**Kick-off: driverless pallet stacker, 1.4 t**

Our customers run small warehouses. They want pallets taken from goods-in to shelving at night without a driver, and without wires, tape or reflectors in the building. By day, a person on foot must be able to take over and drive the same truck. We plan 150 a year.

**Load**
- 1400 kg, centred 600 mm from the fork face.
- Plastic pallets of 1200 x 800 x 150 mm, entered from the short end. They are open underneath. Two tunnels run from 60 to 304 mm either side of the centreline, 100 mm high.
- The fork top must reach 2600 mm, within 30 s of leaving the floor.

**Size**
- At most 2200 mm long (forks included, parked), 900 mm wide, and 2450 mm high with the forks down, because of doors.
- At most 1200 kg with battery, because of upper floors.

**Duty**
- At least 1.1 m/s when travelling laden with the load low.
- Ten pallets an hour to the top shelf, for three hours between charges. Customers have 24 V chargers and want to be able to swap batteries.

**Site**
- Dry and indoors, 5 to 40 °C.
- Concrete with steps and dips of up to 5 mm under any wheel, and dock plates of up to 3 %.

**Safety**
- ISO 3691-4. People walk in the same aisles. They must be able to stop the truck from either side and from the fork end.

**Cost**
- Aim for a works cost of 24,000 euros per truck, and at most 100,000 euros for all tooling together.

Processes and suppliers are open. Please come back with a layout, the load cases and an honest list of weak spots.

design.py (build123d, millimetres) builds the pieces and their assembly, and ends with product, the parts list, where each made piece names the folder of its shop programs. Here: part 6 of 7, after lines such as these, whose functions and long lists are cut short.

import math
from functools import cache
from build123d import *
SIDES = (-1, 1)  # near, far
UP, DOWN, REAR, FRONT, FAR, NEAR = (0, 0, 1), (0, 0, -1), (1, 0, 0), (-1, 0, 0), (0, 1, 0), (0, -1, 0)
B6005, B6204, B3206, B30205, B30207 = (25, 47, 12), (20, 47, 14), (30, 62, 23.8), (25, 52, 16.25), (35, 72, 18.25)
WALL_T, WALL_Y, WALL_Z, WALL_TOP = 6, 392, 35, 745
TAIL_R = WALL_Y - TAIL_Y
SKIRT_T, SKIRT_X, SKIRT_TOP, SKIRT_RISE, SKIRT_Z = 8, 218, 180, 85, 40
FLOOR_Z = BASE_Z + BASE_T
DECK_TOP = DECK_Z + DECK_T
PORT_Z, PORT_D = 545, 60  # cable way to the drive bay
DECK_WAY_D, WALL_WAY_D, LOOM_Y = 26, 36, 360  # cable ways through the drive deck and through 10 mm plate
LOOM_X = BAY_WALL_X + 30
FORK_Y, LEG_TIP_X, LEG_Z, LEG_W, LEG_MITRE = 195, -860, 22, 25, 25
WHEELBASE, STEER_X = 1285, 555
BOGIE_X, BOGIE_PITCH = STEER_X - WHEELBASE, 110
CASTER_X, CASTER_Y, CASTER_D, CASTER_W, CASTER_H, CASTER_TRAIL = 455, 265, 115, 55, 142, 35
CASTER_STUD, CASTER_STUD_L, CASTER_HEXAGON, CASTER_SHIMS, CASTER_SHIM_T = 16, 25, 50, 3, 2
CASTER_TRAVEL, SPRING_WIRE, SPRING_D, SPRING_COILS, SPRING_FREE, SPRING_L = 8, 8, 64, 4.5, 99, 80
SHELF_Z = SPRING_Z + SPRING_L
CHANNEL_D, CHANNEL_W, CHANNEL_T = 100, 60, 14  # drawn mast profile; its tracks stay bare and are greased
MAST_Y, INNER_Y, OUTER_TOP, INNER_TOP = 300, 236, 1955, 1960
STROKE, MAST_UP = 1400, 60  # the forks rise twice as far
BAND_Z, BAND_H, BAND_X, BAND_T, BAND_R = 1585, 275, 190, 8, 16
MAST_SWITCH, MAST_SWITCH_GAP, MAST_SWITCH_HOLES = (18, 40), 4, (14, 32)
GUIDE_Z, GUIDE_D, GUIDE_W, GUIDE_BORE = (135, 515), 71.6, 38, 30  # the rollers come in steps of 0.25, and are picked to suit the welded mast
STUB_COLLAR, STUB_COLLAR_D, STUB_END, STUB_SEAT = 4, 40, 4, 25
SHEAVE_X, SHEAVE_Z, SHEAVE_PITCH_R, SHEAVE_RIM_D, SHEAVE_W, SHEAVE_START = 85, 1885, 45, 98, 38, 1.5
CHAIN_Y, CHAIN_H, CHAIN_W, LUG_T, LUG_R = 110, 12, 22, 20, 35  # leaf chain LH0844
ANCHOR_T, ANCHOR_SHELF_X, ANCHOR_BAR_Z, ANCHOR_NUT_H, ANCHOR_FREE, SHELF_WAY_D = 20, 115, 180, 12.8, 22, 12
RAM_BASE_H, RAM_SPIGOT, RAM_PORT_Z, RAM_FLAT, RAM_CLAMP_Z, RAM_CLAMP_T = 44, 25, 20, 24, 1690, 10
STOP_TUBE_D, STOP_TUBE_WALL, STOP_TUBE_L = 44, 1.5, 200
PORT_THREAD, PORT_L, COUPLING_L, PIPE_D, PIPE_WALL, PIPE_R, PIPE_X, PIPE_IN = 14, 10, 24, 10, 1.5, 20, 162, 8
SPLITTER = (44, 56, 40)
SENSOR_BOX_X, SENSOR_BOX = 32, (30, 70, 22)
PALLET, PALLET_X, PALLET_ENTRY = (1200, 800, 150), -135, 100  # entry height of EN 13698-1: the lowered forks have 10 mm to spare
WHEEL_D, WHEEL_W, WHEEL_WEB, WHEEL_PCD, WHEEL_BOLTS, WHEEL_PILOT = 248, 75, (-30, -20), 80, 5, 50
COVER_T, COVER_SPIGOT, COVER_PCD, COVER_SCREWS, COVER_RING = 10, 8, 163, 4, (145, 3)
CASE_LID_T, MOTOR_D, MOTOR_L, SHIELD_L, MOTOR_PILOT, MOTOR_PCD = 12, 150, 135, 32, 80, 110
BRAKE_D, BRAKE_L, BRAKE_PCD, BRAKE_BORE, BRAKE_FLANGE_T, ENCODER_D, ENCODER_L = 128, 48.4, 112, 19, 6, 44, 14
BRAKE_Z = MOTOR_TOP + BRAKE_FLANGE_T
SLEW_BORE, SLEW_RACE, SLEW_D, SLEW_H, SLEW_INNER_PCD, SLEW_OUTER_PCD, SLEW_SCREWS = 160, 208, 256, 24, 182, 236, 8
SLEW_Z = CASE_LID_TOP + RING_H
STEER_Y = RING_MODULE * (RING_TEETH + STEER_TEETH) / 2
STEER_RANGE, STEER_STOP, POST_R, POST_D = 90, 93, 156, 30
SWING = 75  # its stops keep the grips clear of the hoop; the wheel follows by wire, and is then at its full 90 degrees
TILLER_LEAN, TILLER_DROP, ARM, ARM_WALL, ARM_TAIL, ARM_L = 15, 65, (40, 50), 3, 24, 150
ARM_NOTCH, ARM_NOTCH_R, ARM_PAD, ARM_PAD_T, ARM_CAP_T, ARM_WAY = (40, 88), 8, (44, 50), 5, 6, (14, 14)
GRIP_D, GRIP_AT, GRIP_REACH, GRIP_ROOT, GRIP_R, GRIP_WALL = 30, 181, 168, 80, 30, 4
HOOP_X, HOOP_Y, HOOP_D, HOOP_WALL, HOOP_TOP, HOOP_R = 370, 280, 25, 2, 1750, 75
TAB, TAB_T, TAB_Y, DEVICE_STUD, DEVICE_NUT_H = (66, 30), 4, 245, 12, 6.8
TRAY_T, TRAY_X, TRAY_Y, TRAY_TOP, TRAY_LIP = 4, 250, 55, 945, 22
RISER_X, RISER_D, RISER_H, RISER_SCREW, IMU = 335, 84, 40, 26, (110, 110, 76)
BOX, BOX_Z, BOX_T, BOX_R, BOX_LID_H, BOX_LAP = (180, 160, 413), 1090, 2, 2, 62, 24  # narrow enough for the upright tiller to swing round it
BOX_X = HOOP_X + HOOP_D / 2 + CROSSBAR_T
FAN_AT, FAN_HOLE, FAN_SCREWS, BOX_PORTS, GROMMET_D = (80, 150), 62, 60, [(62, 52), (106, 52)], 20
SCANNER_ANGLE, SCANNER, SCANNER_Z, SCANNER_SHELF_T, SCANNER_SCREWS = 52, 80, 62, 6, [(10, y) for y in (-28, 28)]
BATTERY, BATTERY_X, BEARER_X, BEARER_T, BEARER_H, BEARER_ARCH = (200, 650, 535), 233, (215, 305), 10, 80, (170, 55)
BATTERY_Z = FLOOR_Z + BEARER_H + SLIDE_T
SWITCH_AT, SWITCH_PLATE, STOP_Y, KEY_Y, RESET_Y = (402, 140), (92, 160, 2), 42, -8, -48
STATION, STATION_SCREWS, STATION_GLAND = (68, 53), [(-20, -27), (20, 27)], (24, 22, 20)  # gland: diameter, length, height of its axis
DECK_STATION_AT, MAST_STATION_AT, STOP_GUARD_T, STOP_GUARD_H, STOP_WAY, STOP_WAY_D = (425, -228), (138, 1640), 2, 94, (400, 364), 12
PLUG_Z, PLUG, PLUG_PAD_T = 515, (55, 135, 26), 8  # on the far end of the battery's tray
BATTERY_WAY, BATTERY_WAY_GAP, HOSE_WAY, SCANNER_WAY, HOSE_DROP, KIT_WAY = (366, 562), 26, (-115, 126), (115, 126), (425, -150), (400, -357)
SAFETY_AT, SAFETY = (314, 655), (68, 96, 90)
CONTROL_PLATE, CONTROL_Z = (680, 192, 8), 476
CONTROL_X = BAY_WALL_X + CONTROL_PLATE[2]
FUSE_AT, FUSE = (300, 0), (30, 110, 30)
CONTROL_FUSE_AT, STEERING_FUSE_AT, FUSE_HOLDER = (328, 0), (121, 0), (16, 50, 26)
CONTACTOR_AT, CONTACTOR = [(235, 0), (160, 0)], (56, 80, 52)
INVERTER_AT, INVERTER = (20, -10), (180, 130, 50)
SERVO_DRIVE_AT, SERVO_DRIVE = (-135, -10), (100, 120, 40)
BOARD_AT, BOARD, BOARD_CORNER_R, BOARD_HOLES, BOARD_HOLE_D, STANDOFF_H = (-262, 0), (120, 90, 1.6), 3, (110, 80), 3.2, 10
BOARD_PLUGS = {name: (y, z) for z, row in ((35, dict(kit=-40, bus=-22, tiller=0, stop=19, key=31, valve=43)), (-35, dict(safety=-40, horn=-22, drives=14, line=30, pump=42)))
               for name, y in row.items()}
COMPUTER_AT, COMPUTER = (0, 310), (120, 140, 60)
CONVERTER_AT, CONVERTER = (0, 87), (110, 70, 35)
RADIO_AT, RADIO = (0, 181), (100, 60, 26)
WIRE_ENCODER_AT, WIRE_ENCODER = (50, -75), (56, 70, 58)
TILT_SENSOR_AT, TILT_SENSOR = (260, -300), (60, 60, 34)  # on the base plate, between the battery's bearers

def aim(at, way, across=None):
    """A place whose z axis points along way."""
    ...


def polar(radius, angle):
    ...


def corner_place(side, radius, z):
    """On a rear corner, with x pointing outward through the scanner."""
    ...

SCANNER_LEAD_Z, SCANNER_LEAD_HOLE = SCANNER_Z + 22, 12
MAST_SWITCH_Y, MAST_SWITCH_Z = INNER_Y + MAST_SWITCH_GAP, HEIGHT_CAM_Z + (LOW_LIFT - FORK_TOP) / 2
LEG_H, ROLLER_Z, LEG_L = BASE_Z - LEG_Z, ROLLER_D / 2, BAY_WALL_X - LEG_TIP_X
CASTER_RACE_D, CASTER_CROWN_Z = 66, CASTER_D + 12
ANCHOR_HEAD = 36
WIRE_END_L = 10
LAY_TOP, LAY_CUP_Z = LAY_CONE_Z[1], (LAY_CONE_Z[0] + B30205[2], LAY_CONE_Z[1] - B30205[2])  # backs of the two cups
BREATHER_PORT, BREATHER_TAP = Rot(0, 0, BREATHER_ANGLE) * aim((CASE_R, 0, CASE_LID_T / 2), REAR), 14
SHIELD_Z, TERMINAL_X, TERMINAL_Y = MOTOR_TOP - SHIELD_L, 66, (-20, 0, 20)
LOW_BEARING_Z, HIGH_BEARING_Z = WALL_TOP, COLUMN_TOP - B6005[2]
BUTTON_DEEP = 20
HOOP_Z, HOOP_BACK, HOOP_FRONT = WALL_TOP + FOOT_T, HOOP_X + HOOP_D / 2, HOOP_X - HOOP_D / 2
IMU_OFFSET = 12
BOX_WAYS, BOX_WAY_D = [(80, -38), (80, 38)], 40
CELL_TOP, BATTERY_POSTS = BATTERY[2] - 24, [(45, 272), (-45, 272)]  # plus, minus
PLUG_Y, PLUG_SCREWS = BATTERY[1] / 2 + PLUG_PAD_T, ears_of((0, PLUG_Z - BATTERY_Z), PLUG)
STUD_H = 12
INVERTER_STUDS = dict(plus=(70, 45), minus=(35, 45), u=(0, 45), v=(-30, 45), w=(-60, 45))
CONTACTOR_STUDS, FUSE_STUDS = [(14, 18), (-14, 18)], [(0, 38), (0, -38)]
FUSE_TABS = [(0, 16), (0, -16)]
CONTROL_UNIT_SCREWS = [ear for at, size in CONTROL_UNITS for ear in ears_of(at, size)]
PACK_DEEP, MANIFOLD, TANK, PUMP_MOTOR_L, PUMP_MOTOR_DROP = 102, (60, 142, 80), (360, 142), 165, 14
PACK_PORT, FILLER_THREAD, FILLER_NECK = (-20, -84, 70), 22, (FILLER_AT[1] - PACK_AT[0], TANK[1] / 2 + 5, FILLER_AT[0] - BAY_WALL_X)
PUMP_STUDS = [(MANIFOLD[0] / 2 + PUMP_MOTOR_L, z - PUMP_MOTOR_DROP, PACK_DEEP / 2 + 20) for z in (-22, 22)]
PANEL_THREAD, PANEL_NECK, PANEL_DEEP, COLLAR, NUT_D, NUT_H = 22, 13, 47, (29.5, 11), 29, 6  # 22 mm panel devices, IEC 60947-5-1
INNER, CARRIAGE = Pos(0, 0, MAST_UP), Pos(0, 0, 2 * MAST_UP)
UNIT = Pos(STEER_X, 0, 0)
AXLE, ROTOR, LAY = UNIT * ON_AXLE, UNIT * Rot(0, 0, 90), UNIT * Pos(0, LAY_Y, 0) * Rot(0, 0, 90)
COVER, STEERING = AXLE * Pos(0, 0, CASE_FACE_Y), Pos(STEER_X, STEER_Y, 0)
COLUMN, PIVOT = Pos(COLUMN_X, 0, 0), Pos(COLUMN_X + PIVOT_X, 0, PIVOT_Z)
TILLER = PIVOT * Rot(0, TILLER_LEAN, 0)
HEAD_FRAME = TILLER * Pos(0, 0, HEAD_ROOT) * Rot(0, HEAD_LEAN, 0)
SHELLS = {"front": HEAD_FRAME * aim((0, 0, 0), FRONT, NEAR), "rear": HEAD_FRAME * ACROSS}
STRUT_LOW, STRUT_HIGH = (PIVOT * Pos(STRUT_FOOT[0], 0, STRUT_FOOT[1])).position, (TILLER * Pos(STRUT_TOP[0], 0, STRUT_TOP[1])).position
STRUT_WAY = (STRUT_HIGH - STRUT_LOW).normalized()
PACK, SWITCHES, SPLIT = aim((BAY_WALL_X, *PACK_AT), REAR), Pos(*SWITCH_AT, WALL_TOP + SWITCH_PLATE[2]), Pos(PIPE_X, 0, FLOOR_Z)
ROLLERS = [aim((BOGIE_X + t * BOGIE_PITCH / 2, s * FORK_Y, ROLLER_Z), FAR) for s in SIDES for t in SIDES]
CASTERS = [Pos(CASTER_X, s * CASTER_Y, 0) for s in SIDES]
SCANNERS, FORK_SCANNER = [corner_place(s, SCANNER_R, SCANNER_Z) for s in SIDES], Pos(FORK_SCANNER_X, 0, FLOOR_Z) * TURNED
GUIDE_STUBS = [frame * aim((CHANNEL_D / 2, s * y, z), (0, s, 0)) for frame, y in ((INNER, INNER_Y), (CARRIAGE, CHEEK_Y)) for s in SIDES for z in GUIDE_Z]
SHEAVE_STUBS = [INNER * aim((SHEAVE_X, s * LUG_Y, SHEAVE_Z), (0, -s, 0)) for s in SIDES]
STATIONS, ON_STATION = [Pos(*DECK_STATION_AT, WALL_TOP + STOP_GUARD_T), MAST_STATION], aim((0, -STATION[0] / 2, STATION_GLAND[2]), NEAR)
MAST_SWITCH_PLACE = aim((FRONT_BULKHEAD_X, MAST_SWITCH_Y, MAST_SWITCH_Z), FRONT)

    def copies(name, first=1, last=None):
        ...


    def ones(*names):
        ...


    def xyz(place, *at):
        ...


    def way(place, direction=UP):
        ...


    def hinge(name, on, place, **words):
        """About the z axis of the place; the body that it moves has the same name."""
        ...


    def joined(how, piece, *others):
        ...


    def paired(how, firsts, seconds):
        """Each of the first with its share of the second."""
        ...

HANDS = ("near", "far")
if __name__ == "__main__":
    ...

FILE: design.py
    INNER_FRAME = [*copies("Inner channel", 1, 2), "Top beam-1", *copies("Beam cheek", 1, 2), *copies("Inner tie", 1, 2), *copies("Sheave lug", 1, 2),
                   "Beam rib-1", "Height cam-1", *copies("Chain keeper", 1, 2), *copies("Sheave axle", 1, 2)]
    CARRIAGE_FRAME = ["Carriage plate-1", *copies("Carriage cheek", 1, 2), "Anchor bar-1", *copies("Fork", 1, 2), *copies("Fork heel", 1, 4)]
    FORK_PARTS = [*copies("Fork doubler", 1, 4), *copies("Fork conduit", 1, 2), *copies("Fork bow", 1, 2), *copies("Fork tip", 1, 2)]
    RODS = [copy for name in ("Ram rod", "Rod collar", "Stop tube", "Collar screw, thread lock", "Rod screw, thread lock") for copy in copies(name, 1, 2)]

    def on_stubs(first, last):
        return [copy for name in ("Stub axle", "Stub circlip", "Guide roller inner ring", "Pad shim", "Side pad") for copy in copies(name, first, last)]

    def anchored(first):
        return [*copies("Chain anchor", first, first + 1), *copies("Anchor nut", first, first + 1), *copies("Anchor nut", first + 4, first + 5)]

    def shims(caster):
        return copies("Caster shim", (caster - 1) * CASTER_SHIMS + 1, caster * CASTER_SHIMS)

    bodies = {
        "chassis": ones("Base plate"),
        "inner mast": [*INNER_FRAME, *RODS, *on_stubs(1, 4), *copies("Stub circlip", 9, 10), *copies("Sheave bearing inner ring", 1, 2)],
        # The pallet and its carton are the load, and only rest on the forks
        "carriage": [*CARRIAGE_FRAME, *FORK_PARTS, *on_stubs(5, 8), *anchored(1), *ones("Wire end", "Switch flag", "Pallet switch", "Sensor box", "Pallet", "Carton"),
                     *[copy for name in ("Flag screw, thread lock", "Pallet switch screw", "Tip sensor", "Tip sensor nut", "Fork bush", "Sensor box screw") for copy in copies(name, 1, 2)]],
        **{f"guide roller {k}": copies("Guide roller", k) for k in range(1, 9)},
        **{f"{hand} sheave": [f"{name}-{k}" for name in ("Sheave", "Sheave bearing outer ring", "Sheave circlip")] for k, hand in enumerate(HANDS, 1)},
        **{f"{hand} bogie": [copy for name, n in (("Bogie link", 2), ("Roller axle", 2), ("Axle pin", 4), ("Roller shim", 4), ("Roller bearing inner ring", 4))
                             for copy in copies(name, k * n + 1, k * n + n)] for k, hand in enumerate(HANDS)},
        **{f"load roller {k}": [*copies("Load roller", k), *copies("Roller bearing outer ring", 2 * k - 1, 2 * k)] for k in range(1, 5)},
        **{f"{hand} caster stem": [*[f"{name}-{k}" for name in ("Caster stem", "Caster head", "Stem washer", "Stem circlip")], *shims(k)] for k, hand in enumerate(HANDS, 1)},
        **{f"{hand} caster": copies("Caster fork", k) for k, hand in enumerate(HANDS, 1)},
        **{f"{hand} caster wheel": copies("Caster wheel", k) for k, hand in enumerate(HANDS, 1)},
        "steering": [*ones("Gear case", "Case lid", "Side cover", "Cover O-ring", "Shaft seal", "Cup shim", "Breather", "Motor O-ring", "Traction stator", "Traction shield", "Brake flange", "Brake body",
                           "Traction encoder", "Ring gear", "Slewing inner ring"),
                     *[copy for name, n in (("Case lid screw, thread lock", 8), ("Case dowel", 2), ("Cover screw, thread lock", COVER_SCREWS), ("Wheel bearing cup", 2), ("Lay bearing cup", 2), ("Lay bearing circlip", 2),
                                            ("Motor screw, thread lock", 4), ("Brake screw, thread lock", 3), ("Encoder screw", 2), ("Slewing inner screw, thread lock", 8), ("Oil plug", 2)) for copy in copies(name, 1, n)]],
        "traction": [*ones("Wheel shaft", "Crown wheel", "Crown key", "Crown spacer", "Shaft washer", "Shaft screw, thread lock", "Drive wheel centre", "Drive tyre"),
                     *copies("Wheel bearing cone", 1, 2), *copies("Crown shim", 1, 2), *copies("Wheel screw, thread lock", 1, WHEEL_BOLTS)],
        "lay shaft": [*ones("Bevel pinion", "Pinion shim", "Lay spacer", "Spur shim", "Spur wheel", "Spur key", "Spur washer", "Spur screw, thread lock"), *copies("Lay bearing cone", 1, 2)],
        "traction rotor": ones("Traction rotor", "Motor pinion", "Motor key", "Motor circlip", "Brake disc", "Brake key"),
        "steering pinion": ones("Steering output", "Steering pinion", "Steering key", "Pinion washer", "Pinion screw, thread lock"),
        "tiller swing": [*ones("Column shaft", "Swing lug", "Column spacer", "Column bush", "Column circlip", "Angle ring", "Angle set screw, thread lock", "Yoke floor", "Strut lug", "Yoke cap",
                               "Strut pin", "Strut clip", "Tiller switch"),
                         *[copy for name in ("Column bearing inner ring", "Yoke cheek", "Pivot pin", "Pivot circlip", "Yoke cap screw", "Tiller switch screw, thread lock") for copy in copies(name, 1, 2)]],
        "tiller pitch": [*ones("Tiller arm", "Arm pad", "Arm cap", "Pivot boss", "Strut dowel", "Head plate", "Front head shell", "Rear head shell", "Throttle unit", "Tiller cam",
                               "Belly switch", "Belly pad", "Horn button"),
                         *[copy for name in ("Pivot bush", "Strut boss", "Throttle screw", "Lift button") for copy in copies(name, 1, 2)],
                         *copies("Button nut", 1, 3), *copies("Head screw", 1, 6), *copies("Grip screw", 1, 6)],
        "strut rod": ones("Strut rod"),
        "strut tube": ones("Strut tube"),
        "throttle": ["Throttle shaft-1", *copies("Thumb paddle", 1, 2)],
    }

    WALLS, OUTER_CHANNELS = ones("Side wall near", "Side wall far"), ones("Outer channel near", "Outer channel far")
    joins = [
        *joined("weld", "Base plate-1", *copies("Leg bar", 1, 4), *WALLS, *OUTER_CHANNELS, "Rear bulkhead-1", *copies("Battery bearer", 1, 2)),
        *[join for k in (1, 3) for web in copies("Leg web", k, k + 1) for join in joined("weld", web, *copies("Leg bar", k, k + 1))],
        *paired("weld", copies("Caster shelf", 1, 2), copies("Caster guide", 1, 2)),
        *[join for wall in WALLS for join in joined("weld", wall, *ones("Skirt", "Front bulkhead", "Rear bulkhead", "Drive deck", "Top deck"))],
        *[join for others in (OUTER_CHANNELS, copies("Panel rail", 1, 2), copies("Caster shelf", 1, 2), copies("Guard boss", 1, 2)) for join in paired("weld", WALLS, others)],
        *joined("weld", WALLS[0], WALLS[1]),
        *joined("weld", "Rear bulkhead-1", "Drive deck-1", "Top deck-1", *copies("Caster shelf", 1, 2)),
        *joined("weld", "Drive deck-1", "Pinion guard-1", *copies("Steering stop", 1, 2), *copies("Panel rail", 1, 2)),
        *joined("weld", "Skirt-1", *copies("Scanner shelf", 1, 2)),
        *joined("weld", "Front bulkhead-1", *copies("Mast stay", 1, 2)),
        *paired("weld", OUTER_CHANNELS, copies("Mast stay", 1, 2)), *paired("weld", OUTER_CHANNELS, copies("Ram clamp", 1, 2)),
        *joined("weld", "Mast band-1", *OUTER_CHANNELS, "Anchor shelf-1", "Band rib-1"), *joined("weld", "Band rib-1", *OUTER_CHANNELS),
        *joined("weld", "Top beam-1", *copies("Inner channel", 1, 2), *copies("Beam cheek", 1, 2), *copies("Sheave lug", 1, 2), *copies("Chain keeper", 1, 2)),
        *joined("weld", "Beam rib-1", "Top beam-1", *copies("Inner channel", 1, 2), *copies("Sheave lug", 1, 2)), *joined("weld", "Inner channel-2", "Height cam-1"),
        *[join for tie in copies("Inner tie", 1, 2) for join in joined("weld", tie, *copies("Inner channel", 1, 2))],
        *paired("weld", [*copies("Inner channel", 1, 2), *copies("Carriage cheek", 1, 2)], copies("Stub axle", 1, 8)),
        *paired("weld", copies("Sheave lug", 1, 2), copies("Sheave axle", 1, 2)),
        *joined("weld", "Carriage plate-1", *CARRIAGE_FRAME[1:]), *joined("weld", "Anchor bar-1", *copies("Carriage cheek", 1, 2)),
        *[join for name, n in (("Fork heel", 4), ("Fork doubler", 4), ("Fork bow", 2), ("Fork tip", 2)) for join in paired("weld", copies("Fork", 1, 2), copies(name, 1, n))],
        *joined("weld", "Carriage plate-1", *copies("Fork doubler", 1, 4)), *paired("weld", copies("Fork bow", 1, 2), copies("Fork tip", 1, 2)),
        *paired("weld", ["Fork doubler-2", "Fork doubler-4"], copies("Fork conduit", 1, 2)),
        *paired("weld", copies("Ram tube", 1, 2), copies("Ram base", 1, 2)), *paired("weld", copies("Ram tube", 1, 2), copies("Ram neck", 1, 2)),
        *joined("weld", "Yoke floor-1", "Column shaft-1", "Strut lug-1", *copies("Yoke cheek", 1, 2)), *joined("weld", "Column shaft-1", "Swing lug-1", *copies("Yoke cheek", 1, 2)),
        *joined("weld", "Tiller arm-1", *ones("Pivot boss", "Arm pad", "Arm cap", "Tiller cam"), *copies("Strut boss", 1, 2)), *joined("weld", "Arm cap-1", "Head plate-1"),
        *joined("weld", "Guard back-1", *copies("Guard cheek", 1, 2)), *joined("weld", "Cabinet shell-1", "Cabinet side-1"),
        *joined("weld", "Hoop-1", *copies("Hoop foot", 1, 2), *copies("Crossbar", 1, 3), *copies("Mast brace", 1, 2), *copies("Device tab", 1, 3), "Crown bracket-1"),
        *joined("weld", "Lidar post-1", "Crown bracket-1", "Lidar plate-1"),
        *paired("press", copies("Stub axle", 1, 8), copies("Side pad", 1, 8)),
        *paired("press", copies("Load roller", 1, 4), copies("Roller bearing outer ring", 1, 8)),
        *paired("press", copies("Sheave", 1, 2), copies("Sheave bearing outer ring", 1, 2)),
        *[[f"Axle pin-{k + 1}", f"Bogie link-{k // 4 * 2 + k % 2 + 1}", "press"] for k in range(8)],
        *joined("press", "Gear case-1", *copies("Case dowel", 1, 2), "Wheel bearing cup-1", "Shaft seal-1", *copies("Lay bearing cup", 1, 2)), *joined("press", "Side cover-1", "Wheel bearing cup-2"),
        *joined("press", "Column housing-1", *copies("Column bearing outer ring", 1, 2)),
        *joined("press", "Pivot boss-1", *copies("Pivot bush", 1, 2)), *joined("press", "Strut dowel-1", *copies("Strut boss", 1, 2)),
        *joined("press", "Cabinet shell-1", *copies("Cabinet nut", 1, 14)), *joined("press", "Cabinet side-1", *copies("Cabinet nut", 15, 18)),
        *paired("press", copies("Caster guide", 1, 2), copies("Stem bush", 1, 4)),
        *paired("press", copies("Caster shelf", 1, 2), copies("Shelf bush", 1, 2)), *paired("press", copies("Fork", 1, 2), copies("Fork bush", 1, 2)),
        *paired("press", WALLS, copies("Lead bush", 1, 2)), *joined("press", "Column shaft-1", "Column bush-1"), *joined("press", "Drive deck-1", *copies("Deck bush", 1, 3)),
        *joined("press", "Rear bulkhead-1", *copies("Wall bush", 1, 3)), *joined("press", "Top deck-1", "Kit bush-1", "Stop bush-1", "Filler sleeve-1"), *joined("tie", "Hoop-1", *copies("Cable tie", 1, 4)),
        *paired("crimp", copies("Ram pipe", 1, 2), [f"{name}-{k}" for k in (1, 2) for name in ("Burst valve", "Coupling")]),  # each nut swages a cutting ring into the pipe, and can be undone
        *joined("rests", "Battery tray-1", *copies("Battery slide", 1, 2)), *joined("rests", "Pallet-1", *copies("Fork", 1, 2)), *joined("rests", "Carton-1", "Pallet-1"),
        *paired("rests", copies("Stop tube", 1, 2), copies("Rod collar", 1, 2)),
    ]

    LIFT, BOGIE_TILT, THROTTLE_TURN = [-MAST_UP, STROKE - MAST_UP], 4, 30

    joints = [
        {"name": "lift", "type": "slide", "on": "chassis", "moves": "inner mast", "at": xyz(INNER, CHANNEL_D / 2, 0, GUIDE_Z[1]), "axis": UP, "range": LIFT},
        {"name": "forks", "type": "slide", "on": "inner mast", "moves": "carriage", "at": xyz(CARRIAGE, CHANNEL_D / 2, 0, GUIDE_Z[1]), "axis": UP, "range": LIFT},
        *[hinge(f"guide roller {k}", "inner mast" if k < 5 else "carriage", at * Pos(0, 0, STUB_COLLAR + GUIDE_W / 2)) for k, at in enumerate(GUIDE_STUBS, 1)],
        *[hinge(f"{hand} sheave", "inner mast", at * Pos(0, 0, STUB_COLLAR + B3206[2] / 2)) for hand, at in zip(HANDS, SHEAVE_STUBS)],
        *[hinge(f"{hand} bogie", "chassis", aim((BOGIE_X, s * FORK_Y, ROLLER_Z), FAR), range=[-BOGIE_TILT, BOGIE_TILT], holds_by="load") for hand, s in zip(HANDS, SIDES)],
        *[hinge(f"load roller {k + 1}", f"{HANDS[k // 2]} bogie", at) for k, at in enumerate(ROLLERS)],
        *[{**hinge(f"{hand} caster stem", "chassis", at * Pos(0, 0, SHELF_Z)), "type": "turn-slide", "range": [-CASTER_TRAVEL, CASTER_TRAVEL], "holds_by": "load"} for hand, at in zip(HANDS, CASTERS)],
        *[hinge(f"{hand} caster", f"{hand} caster stem", at * Pos(0, 0, CASTER_CROWN_Z)) for hand, at in zip(HANDS, CASTERS)],
        *[hinge(f"{hand} caster wheel", f"{hand} caster", at * aim((CASTER_TRAIL, 0, CASTER_D / 2), FAR)) for hand, at in zip(HANDS, CASTERS)],
        hinge("steering", "chassis", UNIT * Pos(0, 0, SLEW_Z + SLEW_H / 2), range=[-STEER_RANGE, STEER_RANGE]),
        hinge("steering pinion", "chassis", STEERING * Pos(0, 0, DECK_TOP)),
        hinge("traction", "steering", AXLE),
        hinge("lay shaft", "steering", LAY * Pos(0, 0, LAY_CUP_Z[1])),
        hinge("traction rotor", "steering", ROTOR * Pos(0, 0, SHIELD_Z)),
        hinge("tiller swing", "chassis", COLUMN * Pos(0, 0, HIGH_BEARING_Z), range=[-SWING, SWING], holds_by="hand"),
        hinge("tiller pitch", "tiller swing", PIVOT * aim((0, 0, 0), FAR), range=[0, TILLER_DROP], holds_by="hand"),  # let go, the gas spring lifts it to its stop
        hinge("strut rod", "tiller swing", aim(STRUT_LOW, FAR)),
        {"name": "strut stroke", "type": "slide", "on": "strut rod", "moves": "strut tube", "at": xyz(Pos(STRUT_HIGH)), "axis": way(Pos(), STRUT_WAY), "range": [-39, 1]},
        hinge("throttle", "tiller pitch", HEAD_FRAME * aim((0, 0, GRIP_AT), FAR), range=[-THROTTLE_TURN, THROTTLE_TURN], holds_by="hand"),  # let go, its unit centres it
    ]

    # ------------------------------------------------------------ order of assembly

    def put(what, direction=None, travel=None, path=None):
        step = {"put": [what] if isinstance(what, str) else what}
        if path:
            return {**step, "path": [list(move) for move in path]}
        return {**step, "from": list(direction), "travel": travel} if direction else step

    def each(what, direction, travel):
        return [put(copy, direction, travel) for copy in what]

    def group(name, steps, *moves, **words):
        """Built aside, then put in as one."""
        return [{"group": name, "steps": steps}, put(f"@{name}", *moves, **words)]

    def handed(name, each_side, travel, inward=False, first=1):
        """The near copies from the near side, the far ones from the far side."""
        ways = (FAR, NEAR) if inward else (NEAR, FAR)
        return [put(copies(name, first + k * each_side, first + k * each_side + each_side - 1), ways[k], travel) for k in (0, 1)]

    def bearing(name, k, outer=None):
        return [f"{name} inner ring-{k}", f"{outer or name + ' outer ring'}-{k}"]

    def guide_rollers(first):
        steps = []
        for k in range(first, first + 4):
            side = way(GUIDE_STUBS[k - 1])
            steps += [put(bearing("Guide roller", k, "Guide roller"), side, 50), put(f"Stub circlip-{k}", side, 20),
                      *group(f"pad {k}", [put(f"Side pad-{k}"), put(f"Pad shim-{k}", [-v for v in side], 20)], side, 20)]
        return steps

    def anchors(first):
        return [*[step for k in (first, first + 1) for step in group(f"anchor {k}", [put(f"Chain anchor-{k}"), put(f"Anchor nut-{k}", DOWN, 60)], UP, 60)],
                put(copies("Anchor nut", first + 4, first + 5), DOWN, 30)]

    def bogie(side):
        steps = [put(f"Bogie link-{2 * side + 1}")]
        for k in (2 * side + 1, 2 * side + 2):
            roller = [put(f"Load roller-{k}"), put(bearing("Roller bearing", 2 * k - 1), NEAR, 30), put(bearing("Roller bearing", 2 * k), FAR, 30)]
            steps += [put(f"Roller axle-{k}", FAR, 30), put(f"Axle pin-{2 * k - 1}", UP, 50), put(f"Roller shim-{2 * k - 1}", FAR, 80), *group(f"roller {k}", roller, FAR, 80),
                      put(f"Roller shim-{2 * k}", FAR, 20)]
        steps += [put(f"Bogie link-{2 * side + 2}", FAR, 20), put([f"Axle pin-{4 * side + k}" for k in (2, 4)], UP, 50)]
        return [*group(f"{HANDS[side]} bogie", steps, UP, 100), put(f"Bogie pivot-{side + 1}", (NEAR, FAR)[side], 150), put(copies("Pivot set screw, thread lock", 2 * side + 1, 2 * side + 2), UP, 40)]

    def station(k):
        return [f"Stop station {part}-{k}" for part in ("box", "head", "gland")]

    def leg(k):
        steps = [put(f"Leg bar-{k}"), put(copies("Leg web", k, k + 1), FAR, 30), put(f"Leg bar-{k + 1}", FAR, 30)]
        return group(f"leg {k}", steps, DOWN, 30)

    def caster(k):
        wheel = [put([f"{name}-{k}" for name in ("Caster head", "Caster fork", "Caster wheel")]), *each(shims(k), UP, 30), put(f"Caster stem-{k}", UP, 30), put(f"Caster spring-{k}", UP, 150)]
        return [put(f"Stem bush-{2 * k - 1}", DOWN, 30), put(f"Stem bush-{2 * k}", UP, 30), *group(f"caster {k}", wheel, DOWN, 300), put(f"Stem washer-{k}", UP, 15), put(f"Stem circlip-{k}", UP, 15)]

    def ram(k):
        gland = [put(f"Ram gland-{k}"), put(f"Guide ring-{k}", DOWN, 30), put(f"Rod seal-{k}", UP, 40), put(f"Wiper-{k}", UP, 20), put(f"Gland O-ring-{k}", DOWN, 40)]
        rod = [put(f"Ram rod-{k}"), put(f"Stop tube-{k}", DOWN, STOP_TUBE_L + 20), put(f"Rod collar-{k}", DOWN, 20), put(f"Collar screw, thread lock-{k}", DOWN, 50)]
        steps = [put(f"Ram tube-{k}"), put(f"Ram base-{k}", DOWN, 20), put(f"Ram neck-{k}", UP, 20), *group(f"rod {k}", rod, UP, STROKE + STOP_TUBE_L + 100), *group(f"gland {k}", gland, UP, 260)]
        return group(f"ram {k}", steps, UP, RAM_CLAMP_Z)

    frame_steps = [
        put("Base plate-1"), *leg(1), *leg(3), put("Rear bulkhead-1", UP, 30), put(copies("Battery bearer", 1, 2), UP, 60),
        put(OUTER_CHANNELS, UP, 30), put(copies("Mast stay", 1, 2), REAR, 30), put("Front bulkhead-1", REAR, 30), put("Drive deck-1", REAR, 30), put("Top deck-1", REAR, 30),
        put([*copies("Steering stop", 1, 2), "Pinion guard-1"], DOWN, 30), put(copies("Caster shelf", 1, 2), REAR, 30), put(copies("Caster guide", 1, 2), DOWN, 60), put(copies("Panel rail", 1, 2), REAR, 30),
        put(WALLS[0], NEAR, 420), put(WALLS[1], FAR, 420), put("Skirt-1", REAR, 550), put(copies("Guard boss", 1, 2), REAR, 30), put(copies("Scanner shelf", 1, 2), REAR, 80),
        put("Mast band-1", REAR, 40), put("Anchor shelf-1", DOWN, 40), put("Band rib-1", UP, 130), *handed("Ram clamp", 1, 40),
    ]
    carriage_welds = [  # each frame is welded whole and coated before anything is fitted to it
        put("Carriage plate-1"), put(copies("Carriage cheek", 1, 2), REAR, 30), put("Anchor bar-1", REAR, 110), put(copies("Fork", 1, 2), FRONT, 30), put(copies("Fork heel", 1, 4), UP, 80),
        put(copies("Fork conduit", 1, 2), DOWN, 50), put(copies("Fork doubler", 1, 4), DOWN, 40), put(copies("Fork bow", 1, 2), FRONT, 30), put(copies("Fork tip", 1, 2), UP, 30),
        *handed("Stub axle", 2, 30, first=5),
    ]
    carriage_steps = [
        *carriage_welds,
        put(copies("Tip sensor", 1, 2), FRONT, 50), put(copies("Tip sensor nut", 1, 2), REAR, 50), put(copies("Fork bush", 1, 2), UP, 20),
        *guide_rollers(5), *anchors(1), put("Wire end-1", DOWN, 20), put("Sensor box-1", UP, 30), put(copies("Sensor box screw", 1, 2), UP, 30),
        *group("pallet switch", [put("Switch flag-1"), put("Pallet switch-1", FAR, 20), put(copies("Pallet switch screw", 1, 2), NEAR, 20)], NEAR, 30), put(copies("Flag screw, thread lock", 1, 2), NEAR, 20),
    ]
    inner_welds = [
        put("Top beam-1"), *[put(copies(name, 1, 2), DOWN, 30) for name in ("Inner channel", "Beam cheek", "Sheave lug")], put([*copies("Inner tie", 1, 2), "Beam rib-1", "Height cam-1"], REAR, 30),
        put(copies("Chain keeper", 1, 2), FRONT, 120), *handed("Stub axle", 2, 30), *handed("Sheave axle", 1, 30, inward=True),
    ]
    inner_steps = [
        *inner_welds, *guide_rollers(1),
        *[step for k, side in ((1, FAR), (2, NEAR)) for step in (
            *group(f"sheave {k}", [put(f"Sheave-{k}"), put(bearing("Sheave bearing", k), side, 40), put(f"Sheave circlip-{k}", side, 20)], side, 50), put(f"Stub circlip-{k + 8}", side, 20))],
        *group("carriage", carriage_steps, DOWN, 700),
    ]
    pipe_steps = [put("Splitter-1"), *handed("Coupling", 1, 20), *handed("Ram pipe", 1, 20)]
    lay_steps = [put("Bevel pinion-1"), put("Pinion shim-1", UP, 100), put("Lay bearing cone-1", UP, 100), put("Lay spacer-1", UP, 80)]
    motor_steps = [
        put(ones("Traction stator", "Traction shield", "Traction rotor")), put("Motor key-1", FAR, 20), put("Motor pinion-1", DOWN, 30), put("Motor circlip-1", DOWN, 10),
        *group("case lid", [put("Case lid-1"), put("Motor O-ring-1", UP, 10), put("Breather-1", way(BREATHER_PORT), 20)], DOWN, 50), put(copies("Motor screw, thread lock", 1, 4), DOWN, 30),
    ]
    drive_steps = [
        put("Gear case-1"), put("Shaft seal-1", NEAR, 20), put("Wheel bearing cup-1", FAR, 130),
        put("Wheel shaft-1", NEAR, 140), put("Wheel bearing cone-1", FAR, 130), put("Crown shim-1", FAR, 110),
        put("Crown key-1", path=[(12, 0, 0), (0, 110, 0)]), put("Crown wheel-1", FAR, 110),
        *group("lay shaft", lay_steps, UP, 130), *each(["Lay bearing cup-1", *copies("Lay bearing circlip", 1, 2), "Cup shim-1", "Lay bearing cup-2", "Lay bearing cone-2", "Spur shim-1"], UP, 90),
        put("Spur key-1", path=[(0, 10, 0), (0, 0, 40)]), put("Spur wheel-1", UP, 50), put("Spur washer-1", UP, 20), put("Spur screw, thread lock-1", UP, 30),
        put("Crown spacer-1", FAR, 60), put("Crown shim-2", FAR, 30), put("Wheel bearing cone-2", FAR, 30), put("Shaft washer-1", FAR, 10), put("Shaft screw, thread lock-1", FAR, 30),
        *group("side cover", [put("Side cover-1"), put("Wheel bearing cup-2", NEAR, 30), put("Cover O-ring-1", NEAR, 20), put("Oil plug-1", FAR, 20)], FAR, 40),
        put(copies("Cover screw, thread lock", 1, COVER_SCREWS), FAR, 30), put(copies("Case dowel", 1, 2), UP, 20), put("Oil plug-2", NEAR, 20),
        *group("motor", motor_steps, UP, 40), put(copies("Case lid screw, thread lock", 1, 8), UP, 30),
        put("Ring gear-1", UP, 170), put(ones("Slewing inner ring", "Slewing outer ring"), UP, 150), put(copies("Slewing inner screw, thread lock", 1, SLEW_SCREWS), UP, 60),
        put("Brake flange-1", UP, 70), put("Brake key-1", FAR, 20), put(ones("Brake body", "Brake disc"), UP, 70), put(copies("Brake screw, thread lock", 1, 3), UP, 70), put("Traction encoder-1", UP, 20), put(copies("Encoder screw", 1, 2), UP, 20),
        put(ones("Drive wheel centre", "Drive tyre"), NEAR, 90), put(copies("Wheel screw, thread lock", 1, WHEEL_BOLTS), NEAR, 30),
    ]
    steering_steps = [put(ones("Steering motor", "Steering output")), put("Steering key-1", NEAR, 20), put("Steering pinion-1", DOWN, 50), put("Pinion washer-1", DOWN, 20),
                      put("Pinion screw, thread lock-1", DOWN, 30)]
    control_steps = [
        put("Control plate-1"), put([*ones("Fuse", "Control fuse", "Steering fuse", "Inverter", "Servo drive"), *copies("Contactor", 1, 2), *copies("Standoff", 1, 4)], REAR, 30),
        put(copies("Control unit screw, thread lock", 1, len(CONTROL_UNIT_SCREWS)), REAR, 30), put("Interface board-1", REAR, 20), put(copies("Board screw", 1, 4), REAR, 20),
    ]
    switch_steps = [put("Switch plate-1"), put(ones("Stop body", "Stop head"), UP, 60), put(ones("Key switch", "Reset button"), UP, 60),
                    put(ones("Stop nut", "Key nut", "Reset nut"), DOWN, 60), put("Stop contacts-1", DOWN, 20)]
    arm_steps = [put("Tiller arm-1"), put("Arm pad-1", way(TILLER, FRONT), 20), put("Tiller cam-1", way(TILLER, DOWN), 20), *each(ones("Arm cap", "Head plate"), way(HEAD_FRAME), 20), *handed("Strut boss", 1, 30),
                 put("Pivot boss-1", NEAR, 60), *handed("Pivot bush", 1, 20),
                 put(ones("Strut rod", "Strut tube"), path=[way(TILLER, (1.5, 0, 0)), way(Pos(), -170 * STRUT_WAY)]), put("Strut dowel-1", NEAR, 60)]
    yoke_steps = [
        put("Column shaft-1"), put("Yoke floor-1", UP, 20), put("Strut lug-1", UP, 20), *handed("Yoke cheek", 1, 20), put("Swing lug-1", DOWN, 20), put("Column bush-1", UP, 60),
        put("Tiller switch-1", UP, 50), put(copies("Tiller switch screw, thread lock", 1, 2), FAR, 20),
        *group("arm", arm_steps, way(TILLER), 70), put(copies("Pivot pin", 1, 2), NEAR, 80), put(copies("Pivot circlip", 1, 2), FAR, 10),
        put("Strut pin-1", path=[(0, -14.5, 0), (40, 0, 0)]), put("Strut clip-1", REAR, 30),
    ]
    AHEAD, BEHIND = (way(at) for at in SHELLS.values())
    head_steps = [
        *group("throttle", [put(ones("Throttle unit", "Throttle shaft")), *handed("Thumb paddle", 1, 30)], BEHIND, 30), put(copies("Throttle screw", 1, 2), BEHIND, 20),
        *group("front shell", [put("Front head shell-1"), put([*copies("Lift button", 1, 2), "Horn button-1"], AHEAD, 30), put(copies("Button nut", 1, 3), BEHIND, 40)], AHEAD, 60),
        put(copies("Head screw", 1, 3), AHEAD, 50), put(ones("Belly switch", "Belly pad"), BEHIND, 40), put("Rear head shell-1", BEHIND, 60),
        put([*copies("Head screw", 4, 6), *copies("Grip screw", 1, 6)], BEHIND, 50),
    ]
    column_steps = [  # on the bench, where the circlip and the angle ring's screw are in view through the cowl's open front
        put("Column housing-1"), put(bearing("Column bearing", 1), DOWN, 30), put("Column spacer-1", UP, 90), put(bearing("Column bearing", 2), UP, 30),
        put("Stop sector-1", UP, 20), put(copies("Sector screw, thread lock", 1, 3), UP, 20), put("Column cowl-1", UP, 260), *group("tiller", [*yoke_steps, *head_steps], UP, 150),
        put("Column circlip-1", DOWN, 160), put("Angle ring-1", DOWN, 130), put("Angle set screw, thread lock-1", FRONT, 100), put("Yoke cap-1", UP, 70), *handed("Yoke cap screw", 1, 20),
    ]
    hoop_steps = [
        put("Hoop-1"), put(copies("Hoop foot", 1, 2), DOWN, 20), put([*copies("Crossbar", 1, 3), "Device tab-1"], REAR, 20), put(copies("Device tab", 2, 3), FRONT, 20),
        put(copies("Mast brace", 1, 2), FRONT, 40), put("Crown bracket-1", FRONT, 60), put("Lidar post-1", UP, 20), put("Lidar plate-1", UP, 20),
        put("Aerial-1", REAR, 20), put(ones("Signal lamp", "Horn"), FRONT, 20), put("Device nut-1", FRONT, 20), put(copies("Device nut", 2, 3), REAR, 20),
        put(ones("Lidar base", "Lidar window", "Lidar cap"), UP, 20), put(copies("Lidar screw", 1, 4), DOWN, 20),
        put("Camera-1", REAR, 40), put(copies("Camera screw", 1, 2), FRONT, 20), put("Sensor tray-1", FRONT, 20), put(copies("Tray screw", 1, 2), FRONT, 20),
        put("Sensor riser-1", UP, 20), put("Inertial unit-1", UP, 20), put(copies("Riser screw", 1, 2), DOWN, 60),
    ]
    cabinet_steps = [
        put("Cabinet shell-1"), put("Cabinet side-1", FAR, 20), put(copies("Cabinet nut", 1, 6), FRONT, 10), put(copies("Cabinet nut", 7, 14), FAR, 10), put(copies("Cabinet nut", 15, 18), NEAR, 10),
        put(ones("Computer", "Converter", "Radio"), REAR, 170), put(copies("Cabinet unit screw", 1, 6), REAR, 20), put("Filter fan-1", NEAR, 40),
        put(copies("Fan screw", 1, 4), NEAR, 20), put(copies("Side grommet", 1, 2), NEAR, 20), put(copies("Floor grommet", 1, 2), DOWN, 20),
    ]
    order = [
        *frame_steps, *[put(f"Lead bush-{k}", way(at, FRONT), 20) for k, at in enumerate(SCANNERS, 1)],
        put([*copies("Deck bush", 1, 3), *copies("Shelf bush", 1, 2), "Kit bush-1", "Stop bush-1"], UP, 30), put(copies("Wall bush", 1, 3), FRONT, 15), *bogie(0), *bogie(1), *caster(1), *caster(2),
        put("Wire encoder-1", FRONT, 100), put(copies("Wire encoder screw", 1, 2), UP, 20), put(["Scanner base-3", "Scanner window-3"], FRONT, 100), put(copies("Fork scanner screw", 1, 2), DOWN, 40),
        put("Mast switch-1", NEAR, 80), put(copies("Mast switch screw, thread lock", 1, 2), REAR, 30),
        *ram(1), *ram(2), put(copies("Ram washer", 1, 2), DOWN, 20), put(copies("Ram screw, thread lock", 1, 2), DOWN, 30), put(copies("Burst valve", 1, 2), path=[(60, 0, 0), (0, 0, 700)]),
        put(copies("Bleed ring", 1, 2), REAR, 20), put(copies("Bleed screw", 1, 2), REAR, 20),
        *group("pipes", pipe_steps, path=[(22, 0, 0), (0, 0, 700)]), put(copies("Splitter screw", 1, 2), UP, 700), put("Coupling-3", path=[(70, 0, 0), (0, 0, 700)]),
        put(copies("Battery slide", 1, 2), UP, 600), put(copies("Slide screw", 1, 6), UP, 600),
        put("Tilt sensor-1", UP, 600), put(copies("Tilt sensor screw", 1, 2), UP, 600),
        *group("inner mast", inner_steps, UP, OUTER_TOP), put(copies("Rod screw, thread lock", 1, 2), UP, 50), *anchors(3),
        *group("controls", control_steps, REAR, 420), put(copies("Control plate screw", 1, 4), REAR, 30),
        put("Power unit-1", REAR, 250), put(copies("Pack screw", 1, 2), REAR, 100), put("Filler sleeve-1", UP, 30), put("Filler cap-1", UP, 30),
        put("Safety controller-1", REAR, 150), put(copies("Controller screw", 1, 2), REAR, 130), *group("switches", switch_steps, UP, 60), put(copies("Switch plate screw", 1, 4), UP, 20),
        *group("column", column_steps, UP, 160), put(copies("Column screw, thread lock", 1, 4), DOWN, 160), put(copies("Cowl screw", 1, 2), UP, 100),
        put("Angle reader-1", DOWN, 160), put(copies("Reader screw", 1, 2), DOWN, 160),
        *group("drive unit", drive_steps, DOWN, 520), put(copies("Slewing outer screw, thread lock", 1, SLEW_SCREWS), path=[(0, 0, 200), (350, 0, 0)]),
        *group("steering motor", steering_steps, UP, 80), put(copies("Steering motor screw, thread lock", 1, 4), UP, 40),
        *[put(f"Rear panel {hand}-1", path=[(15, 0, 0), (0, s * 400, 0)]) for hand, s in zip(HANDS, SIDES)], put(copies("Panel screw", 1, 6), REAR, 20),
        put(copies("Panel foot screw", 1, 2), UP, 20), put("Panel grommet-1", REAR, 10),
        *group("guard", [put("Guard back-1"), *handed("Guard cheek", 1, 20)], REAR, 100), put(copies("Guard screw", 1, 4), REAR, 30),
        *group("battery", [put(ones("Battery tray", "Battery cells")), put("Battery plug-1", FAR, 20), put(copies("Plug screw", 1, 2), FAR, 20)], FAR, 760),
        put("Battery door-1", FAR, 80), put(copies("Battery door screw", 1, 6), FAR, 20),
        put("Mast guard-1", REAR, 80), put(copies("Mast guard screw", 1, 6), REAR, 20), put("Battery lid-1", path=[(0, 0, 1), (0, 800, 0)]), put(copies("Battery lid screw", 1, 4), UP, 20),
        *group("hoop", hoop_steps, path=[(0, 0, 3), (95, 0, 0), (0, 0, 1400)]), put(copies("Foot screw, thread lock", 1, 4), UP, 30), *each(copies("Brace screw, thread lock", 1, 4), REAR, 30),
        *group("near stop", [put("Stop guard-1"), put(station(1), FAR, 40)], UP, 60), put(copies("Stop station screw", 1, 2), UP, 70),
        put(station(2), FAR, 40), put(copies("Stop station screw", 3, 4), FAR, 70),
        *group("cabinet", cabinet_steps, path=[(12, 0, 0), (0, -700, 0)]), put(copies("Cabinet mount screw", 1, 4), REAR, 180),
        *group("door", [put("Cabinet door-1"), put("Display-1", REAR, 20), put(copies("Display screw", 1, 4), FRONT, 20)], REAR, 40), put("Cabinet lid-1", UP, 80),
        *[put([f"Cabinet screw-{k}" for k in range(first, 9, 2)], side, 20) for first, side in ((1, NEAR), (2, FAR))],
        *[put([f"Scanner base-{k}", f"Scanner window-{k}"], way(at, REAR), 60) for k, at in enumerate(SCANNERS, 1)], put(copies("Scanner screw", 1, 4), DOWN, 20),
        *[{**put(copy), "in_place": "tied"} for copy in copies("Cable tie", 1, 4)], put("Pallet-1", FRONT, PALLET[0]), put("Carton-1", UP, 50),
    ]

    # ------------------------------------------------------------ chains, hose and wiring

    def route(body, radius, *corners):
        """Points and directions along straight runs, with a bend of that radius at each corner."""
        points = [Vector(c) for c in corners]
        runs = [(b - a).normalized() for a, b in zip(points, points[1:])]
        marks = [(points[0], runs[0])]
        for corner, a, b in zip(points[1:], runs, runs[1:]):
            half = math.radians(a.get_angle(b)) / 2
            middle = [(corner + (b - a).normalized() * radius * (1 / math.cos(half) - 1), (a + b).normalized())] if half > 0.3 else []
            marks += [(corner - a * max(radius * math.tan(half), 4), a), *middle, (corner + b * max(radius * math.tan(half), 4), b)]
        return [[body, [round(v, 3) for v in at], [round(v, 4) for v in heading]] for at, heading in [*marks, (points[-1], runs[-1])]]

    def lead(d, finish, *corners, then=()):
        """On the chassis, and from there on each (body, corners...) of then."""
        return {"d": d, "finish": finish, "through": [mark for body, *run in (("chassis", *corners), *then) for mark in route(body, BEND * d, *run)]}

    def on_plate(at, stud, size):
        return CONTROL_X + size[2] + STUD_H - 4, at[0] + stud[0], CONTROL_Z + at[1] + stud[1]

    def from_board(plug, x):
        """Out of one of the board's plugs, as far as the lane at x."""
        y, z = BOARD_AT[0] + BOARD_PLUGS[plug][0], CONTROL_Z + BOARD_AT[1] + BOARD_PLUGS[plug][1]
        return (CONTROL_X + STANDOFF_H + BOARD[2] + 7, y, z), (x, y, z)

    def over_sheave(y):
        z = SHEAVE_Z + MAST_UP
        return [["inner mast", [SHEAVE_X + u, y, z + w], [-w / SHEAVE_PITCH_R, 0, u / SHEAVE_PITCH_R]] for u, w in (polar(SHEAVE_PITCH_R, a) for a in range(0, 181, 45))]

    def on_carriage(d, *corners):
        return {"d": d, "finish": SIGNAL, "through": route("carriage", BEND * d, *[xyz(CARRIAGE, *at) for at in corners])}

    def scanner_lead(s, *corners):
        """In through the skirt, and up through the caster's shelf and the drive deck."""
        inside = [xyz(corner_place(s, r, z), 0, 0, 0) for r, z in ((TAIL_R + SKIRT_T + 2, SCANNER_LEAD_Z), (TAIL_R - 30, SCANNER_LEAD_Z), (TAIL_R - 20, 190))]
        return lead(5, SIGNAL, *inside, (545, s * 335, 190), (450, s * 368, 190), (LOOM_X, s * (LOOM_Y + 4), 190), *corners)

    def from_mast_foot(s, *corners):
        """Under the battery, through the rear bulkhead, over the caster's shelf and up through the drive deck."""
        y = corners[-1][1]
        return *corners, (175, y, 102), (230, y, 122), (368, y, 122), (368, s * 150, 290), (LOOM_X, s * (LOOM_Y - 4), 290)

    def from_station(k, length):
        """Out of an emergency stop's gland, and straight on."""
        return [xyz(STATIONS[k] * ON_STATION, 0, 0, STATION_GLAND[1] + z) for z in (0, length)]

    def through_arm(s):
        """Round the pivot and up the near or the far side of the arm."""
        return [xyz(TILLER, x, s * ARM_WAY[1], z) for x, z in ((-32, -40), (-14, -38), (-14, 30), (12, 100), (ARM_WAY[0], ARM_L))]

    def up_to_controller(x, z, *corners):
        """Along the foot of the control plate, and up between the contactor and the fuse."""
        return *corners, (x, 274, z), (x, 274, 535), (x, 298, 575), (x, 298, SAFETY_FOOT)

    BEND, PLUS, MINUS, PHASE, SIGNAL, PALE = 3.5, "#a02020 rubber", "black rubber", "#8c3c28 rubber", "#303030 rubber", "#b0b0b0 rubber"
    POWER_D, CHAIN_END, RISE_X, FALL_X = 11, ANCHOR_T + ANCHOR_FREE + ANCHOR_HEAD, SHEAVE_X + SHEAVE_PITCH_R, SHEAVE_X - SHEAVE_PITCH_R
    STUDS = {name: on_plate(INVERTER_AT, at, INVERTER) for name, at in INVERTER_STUDS.items()}
    FUSE_IN, FUSE_OUT = (on_plate(FUSE_AT, at, FUSE) for at in FUSE_STUDS)
    LINE_IN, LINE_OUT, PUMP_IN, PUMP_OUT = (on_plate(unit, at, CONTACTOR) for unit in CONTACTOR_AT for at in CONTACTOR_STUDS)
    PUMP_PLUS, PUMP_MINUS = (xyz(PACK, x + 8, y, z) for x, y, z in PUMP_STUDS)
    (KEY_FUSE_OUT, KEY_FUSE_IN), (STEERING_FUSE_IN, STEERING_FUSE_OUT) = ([on_plate(unit, at, FUSE_HOLDER) for at in FUSE_TABS] for unit in (CONTROL_FUSE_AT, STEERING_FUSE_AT))
    POLE_Y, PLUG_TOP, PLUG_FOOT, POST_TOP = PLUG_Y + PLUG[2] / 2, PLUG_Z + PLUG[1] / 2, PLUG_Z - PLUG[1] / 2, BATTERY_Z + CELL_TOP + 9
    SAFETY_SIDE, SAFETY_FOOT, HOSE_START = SAFETY_AT[0] - SAFETY[0] / 2, SAFETY_AT[1] - SAFETY[1] / 2, xyz(PACK, *PACK_PORT)
    SOCKET_X, SERVO_X, COIL_X = (CONTROL_X + size[2] + high for size, high in ((INVERTER, STUD_H), (SERVO_DRIVE, STUD_H), (CONTACTOR, 8)))
    SWITCH_FOOT, (KEY_AT_Y, STOP_AT_Y, RESET_AT_Y) = WALL_TOP + SWITCH_PLATE[2] - PANEL_DEEP, [SWITCH_AT[1] + y for y in (KEY_Y, STOP_Y, RESET_Y)]
    WAY_X, WAY_Y, LANE_Z = BOX_X + BOX_WAYS[1][0], BOX_WAYS[1][1], BOX_Z + RADIO_AT[1] - RADIO[1] / 2 - 15
    COMPUTER_FOOT, CONVERTER_X, CONVERTER_Z = BOX_Z + COMPUTER_AT[1] - COMPUTER[1] / 2, BOX_X + BOX_T + CONVERTER[2] + 10, BOX_Z + CONVERTER_AT[1] - 26
    (AERIAL_X, SIDE_Z), (CARRIAGE_LEAD_X, _) = [(BOX_X + x, BOX_Z + z) for x, z in BOX_PORTS]
    IMU_X, IMU_Z, TAB_X = RISER_X + IMU_OFFSET - IMU[0] / 2 - 20, TRAY_TOP + RISER_H, HOOP_FRONT - TAB_T + DEVICE_STUD
    SENSOR_BOX_TOP = ANCHOR_BAR_Z + ANCHOR_T + SENSOR_BOX[2]

    def into_cabinet(z, u, v, *corners):
        """From the last corner down to z, along the hoop out of the tiller's way, and up through the cabinet's floor to the computer."""
        x, y, _ = corners[-1]
        return *corners, (x, y, z), (x, 80 + v, z), (WAY_X + u, WAY_Y + v, z), (WAY_X + u, WAY_Y + v, LANE_Z), (BOX_X + 40 + u, WAY_Y + v, COMPUTER_FOOT)

    # Rails
    #   24 V power, 250 A fuse: battery, 320 A plug, fuse, 250 A line contactor; 35 mm2. The inverter is held to 60 A while the pump runs: 230 A in all.
    #     Traction motor 1.2 kW, 170 A peak: inverter, three 16 mm2 leads. Its encoder and its brake, 1.3 A: the inverter's 35-way socket.
    #     Steering motor 400 W, 60 A peak, and its encoder: 60 A fuse, servo drive, one hybrid cable.
    #     Pump motor 2.5 kW, 150 A: pump contactor, 35 mm2.
    #   24 V control, 10 A fuse ahead of the main fuse: key switch, safety controller, interface board.
    #     Into the safety controller, on 18 of its 20 inputs: the three emergency stops in series, reset button, the key's mode contacts, tiller switch, belly switch,
    #     mast switch, the three scanners, which it feeds, and the line contactor's mirror contact. The draw-wire encoder and the tilt sensor give it fork height and lean by CANopen Safety.
    #     Out of it: safe torque off of both drives, the brake's plus, and a feed each for the board's three coil switches (contactors 0.5 A, lowering valve 0.8 A).
    #     A stop takes all of these away, and the brake closes by its springs. If the mirror contact shows a welded contactor, the reset button is refused.
    #     Automatic: speed and steering angle from the drives pick the scanners' fields. Forks first, it travels with the forks 300 mm up, where the third scanner sees under them;
    #     with them lower it only creeps, at 0.3 m/s, behind the tip sensors. Manual: the scanners are muted, and it drives only while the tiller switch is closed.
    #     In both modes it allows 1.3 m/s only while mast switch and encoder both have the fork top under 500 mm. Higher, or if they disagree, it holds the drive to 0.3 m/s
    #     (safely limited speed), and stops it if it goes faster. Only this height mutes the third scanner. If it stands still while lowering, the chains are slack: the valve shuts.
    #     From 1.5 % of lean, with the fork top above 500 mm, it cuts the pump contactor's feed and stops the drive. The valve keeps its feed, so that the forks can be lowered.
    #     The belly switch's NO and NC contacts must disagree. Pressed, it lets the truck move only away from the operator; a faulty contact or lead is a stop.
    #     Throttle, lift and horn buttons, tiller angle, inertial unit and horn, 0.2 A: the board's plugs. The board sounds the horn for the button, and for the computer.
    #     CAN joins board, safety controller, inverter, servo drive and computer.
    #   12 V isolated, 8 A: converter. Computer, radio, display and fan; lidar and camera on the computer's ports.
    #     Lamp, pallet switch and tip sensors: the computer's inputs and outputs, which have a 12 V lead of their own.
    cables = [
        *[{"d": CHAIN_H, "finish": "blackened steel",
           "through": [["chassis", [RISE_X, s * CHAIN_Y, BAND_Z + CHAIN_END], UP], *over_sheave(s * CHAIN_Y),
                       ["carriage", xyz(CARRIAGE, FALL_X, s * CHAIN_Y, ANCHOR_BAR_Z + CHAIN_END), DOWN]]} for s in SIDES],
        {"d": 1, "finish": "steel",  # draw wire
         "through": [["chassis", [*WIRE_ENCODER_AT, FLOOR_Z + WIRE_ENCODER[2] + 6], UP], ["carriage", xyz(CARRIAGE, *WIRE_ENCODER_AT, ANCHOR_BAR_Z - WIRE_END_L), UP]]},
        lead(13, "black rubber", HOSE_START, (HOSE_START[0], HOSE_DROP[1], HOSE_START[2]), (*HOSE_DROP, 420), (*HOSE_DROP, 290), (405, HOSE_WAY[0] + 5, HOSE_WAY[1]),
             (295, HOSE_WAY[0] + 5, HOSE_WAY[1]), (240, 0, FLOOR_Z + RAM_PORT_Z), (PIPE_X + SPLITTER[0] / 2 + COUPLING_L, 0, FLOOR_Z + RAM_PORT_Z)),  # pressure hose

        *[lead(POWER_D, colour, (BATTERY_X + x, y + 10, POST_TOP), (BATTERY_X + x, POLE_Y, POST_TOP), (BATTERY_X + x / 3, POLE_Y, PLUG_TOP)) for (x, y), colour in zip(BATTERY_POSTS, (PLUS, MINUS))],
        # The truck's two leads hang in a loop, so that its half of the plug can be pulled and swung aside.
        lead(POWER_D, PLUS, (BATTERY_X + 10, POLE_Y, PLUG_FOOT), (BATTERY_X + 10, POLE_Y, 395), (320, 360, 395), (320, 360, 566), (404, 360, 566), FUSE_IN),
        lead(POWER_D, MINUS, (BATTERY_X - 10, POLE_Y, PLUG_FOOT), (BATTERY_X - 10, POLE_Y, 375), (305, 372, 375), (305, 372, 564), (440, 372, 564), (440, 55, 562), STUDS["minus"]),
        lead(POWER_D, PLUS, FUSE_OUT, (418, 280, 442), LINE_IN),
        lead(POWER_D, PLUS, LINE_OUT, PUMP_IN),
        lead(POWER_D, PLUS, LINE_OUT, (414, 195, 525), (414, 115, 525), STUDS["plus"]),
        lead(POWER_D, PLUS, PUMP_OUT, (424, 150, 545), (424, 250, 545), PUMP_PLUS),
        lead(POWER_D, MINUS, PUMP_MINUS, (441, 258, 632), (441, 258, 573), (441, 45, 573), STUDS["minus"]),
        lead(5, PLUS, STUDS["plus"], (412, 121, 505), STEERING_FUSE_IN),
        lead(5, PLUS, STEERING_FUSE_OUT, (413, 121, 470), (413, -75, 478), (SERVO_X + 3, -115, 508)),
        lead(5, MINUS, STUDS["minus"], (412, 55, 488), (414, -75, 488), (SERVO_X + 3, -103, 508)),

        *[lead(8, PHASE, STUDS[pole], (416, y / 2, PORT_Z), (480, y / 2, PORT_Z), then=[("steering", xyz(UNIT, TERMINAL_X + 7, y, 490), xyz(UNIT, TERMINAL_X + 7, y, SHIELD_Z + SHIELD_L / 2))])
          for pole, y in zip("wvu", TERMINAL_Y)],
        *[lead(5, SIGNAL, (SOCKET_X, y, 431), (436, y, 431), (436, y, PORT_Z - 12), (475, y, PORT_Z - 12), then=[("steering", xyz(UNIT, x, y, z + 4), xyz(UNIT, x, y, z))])
          for x, y, z in ((0, -6, BRAKE_Z + BRAKE_L + ENCODER_L), (42, 6, BRAKE_Z + BRAKE_L))],  # encoder, brake
        lead(7, PHASE, (SERVO_X, -105, 424), (434, -105, 424), (430, -50, 398), (430, 18, 398), (430, 18, PORT_Z - 12), (484, 18, PORT_Z - 12), (484, STEER_Y, 521), (STEER_X - 38, STEER_Y, 521)),

        lead(4, PLUS, FUSE_IN, (403, 316, 505), (403, 326, 472), KEY_FUSE_IN),
        lead(4, PLUS, KEY_FUSE_OUT, (390, 328, 520), (368, 322, 545), (368, 268, 590), (368, 268, 720), (368, KEY_AT_Y + 3, 720), (SWITCH_AT[0] - 7, KEY_AT_Y + 3, 720)),
        lead(4, PLUS, *from_board("key", 405), (400, -225, 572), (360, -100, 577), (360, 262, 577), (360, 262, 708), (360, KEY_AT_Y, 708), (SWITCH_AT[0] - 7, KEY_AT_Y, 708)),
        lead(4, MINUS, STUDS["minus"], (410, 45, 540), (385, 20, 556), (385, -215, 556), *from_board("key", 415)[::-1]),
        lead(5, SIGNAL, (SWITCH_AT[0] + 7, KEY_AT_Y, 712), (430, KEY_AT_Y, 712), (430, 240, 700), (426, SAFETY_SIDE, 690)),  # the controller's supply, and the mode contacts
        lead(4, SIGNAL, (390, SAFETY_SIDE, 680), (390, 270, 680), (395, 245, 708), (SWITCH_AT[0] - 5, STOP_AT_Y + 19, SWITCH_FOOT + 8)),
        *[lead(3, SIGNAL, (SWITCH_AT[0] + u, RESET_AT_Y, WALL_TOP + SWITCH_PLATE[2] - BUTTON_DEEP), (SWITCH_AT[0] + u, RESET_AT_Y, 694), (418 + u, 115, 694), (418 + u, 250, 694), (414 + u, SAFETY_SIDE, 690))
          for u in (-3, 3)],  # reset button, out and back
        lead(4, SIGNAL, *from_board("stop", 405), (405, -235, 566), (368, -100, 568), (378, 262, 568), (378, 262, 630), (378, SAFETY_SIDE, 630)),
        lead(4, SIGNAL, *up_to_controller(374, 396, *from_board("safety", 400), (374, -200, 396))),
        lead(4, SIGNAL, *up_to_controller(380, 402, (SOCKET_X, 35, 431), (432, 35, 431), (432, 35, 396), (432, 225, 396))),  # safe torque off, and the brake's plus
        lead(4, SIGNAL, *up_to_controller(386, 408, (SERVO_X, -130, 424), (440, -130, 424), (440, -130, 390), (440, 230, 390))),  # safe torque off
        lead(3, SIGNAL, (COIL_X - 2, CONTACTOR_AT[0][0] + 10, CONTROL_Z - 11), (430, CONTACTOR_AT[0][0] + 10, CONTROL_Z - 11), (430, 286, 480), (412, 286, 570), (412, 286, SAFETY_FOOT)),  # mirror contact
        lead(4, SIGNAL, *from_board("valve", 437), (437, -190, 572), (437, 24, 572), (437, 24, 610), xyz(PACK, -13, -15, PACK_DEEP - 11)),
        *[lead(4, SIGNAL, *from_board(plug, 394), (385, -205, z), (385, at[0] - 10, z), (COIL_X + 4, at[0] - 10, 425), (COIL_X - 2, at[0] - 10, CONTROL_Z - 25))
          for plug, at, z in zip(("line", "pump"), CONTACTOR_AT, (382, 389))],
        lead(4, SIGNAL, *from_board("drives", 425), (425, -190, 430), (SERVO_X, -165, 424)),
        lead(4, SIGNAL, (SERVO_X, -120, 424), (421, -120, 424), (421, -60, 445), (SOCKET_X, -35, 436)),
        scanner_lead(-1, *up_to_controller(368, 376, (LOOM_X, -LOOM_Y - 4, 392), (400, -300, 376), (400, 220, 376))),
        scanner_lead(1, (LOOM_X, LOOM_Y + 4, 395), (369, 344, 440), (369, 344, SAFETY_FOOT)),
        lead(5, SIGNAL, *from_mast_foot(1, (70, SCANNER / 2, 102), (70, SCANNER_WAY[0], 102)), (LOOM_X, LOOM_Y - 4, 390), (362, 344, 430), (362, 344, SAFETY_FOOT)),
        lead(5, SIGNAL, *from_mast_foot(-1, (70, WIRE_ENCODER_AT[1] - WIRE_ENCODER[0] / 2, 102), (70, HOSE_WAY[0] - 9, 102)),
             *up_to_controller(392, 378, (LOOM_X, 4 - LOOM_Y, 398), (406, -296, 378), (406, 222, 378))),  # draw-wire encoder
        lead(5, SIGNAL, (62, WIRE_ENCODER_AT[1] - WIRE_ENCODER[0] / 2, 102), (62, -132, 102), (280, -132, 102), (280, TILT_SENSOR_AT[1] + TILT_SENSOR[1] / 2, 102)),  # from the encoder to the tilt sensor
        lead(4, SIGNAL, *[xyz(MAST_SWITCH_PLACE, MAST_SWITCH[1] + back, down, MAST_SWITCH[0] / 2) for back, down in ((0, 0), (18, 0), (18, MAST_SWITCH_Z - 140))],
             (150, SCANNER_WAY[0] + 5, 132), (373, SCANNER_WAY[0] + 5, 132), (373, 155, 296), (LOOM_X + 6, LOOM_Y, 296), (LOOM_X + 6, LOOM_Y, 395), (376, 344, 440), (376, 344, SAFETY_FOOT)),
        lead(4, SIGNAL, *from_station(0, 36), (KIT_WAY[0] + 9, KIT_WAY[1] + 4, WALL_TOP + STOP_GUARD_T + STATION_GLAND[2]), (KIT_WAY[0] + 9, KIT_WAY[1] + 4, 562), (373, -100, 562),
             (384, 262, 562), (384, 262, 642), (384, SAFETY_SIDE, 642)),
        lead(4, SIGNAL, *from_station(1, 144), (HOOP_X - 8, 264, 1440), (HOOP_X - 8, 262, 835), (394, 262, 805), (*STOP_WAY, 790), (*STOP_WAY, 680), (STOP_WAY[0], SAFETY_SIDE + SAFETY[0], 680)),
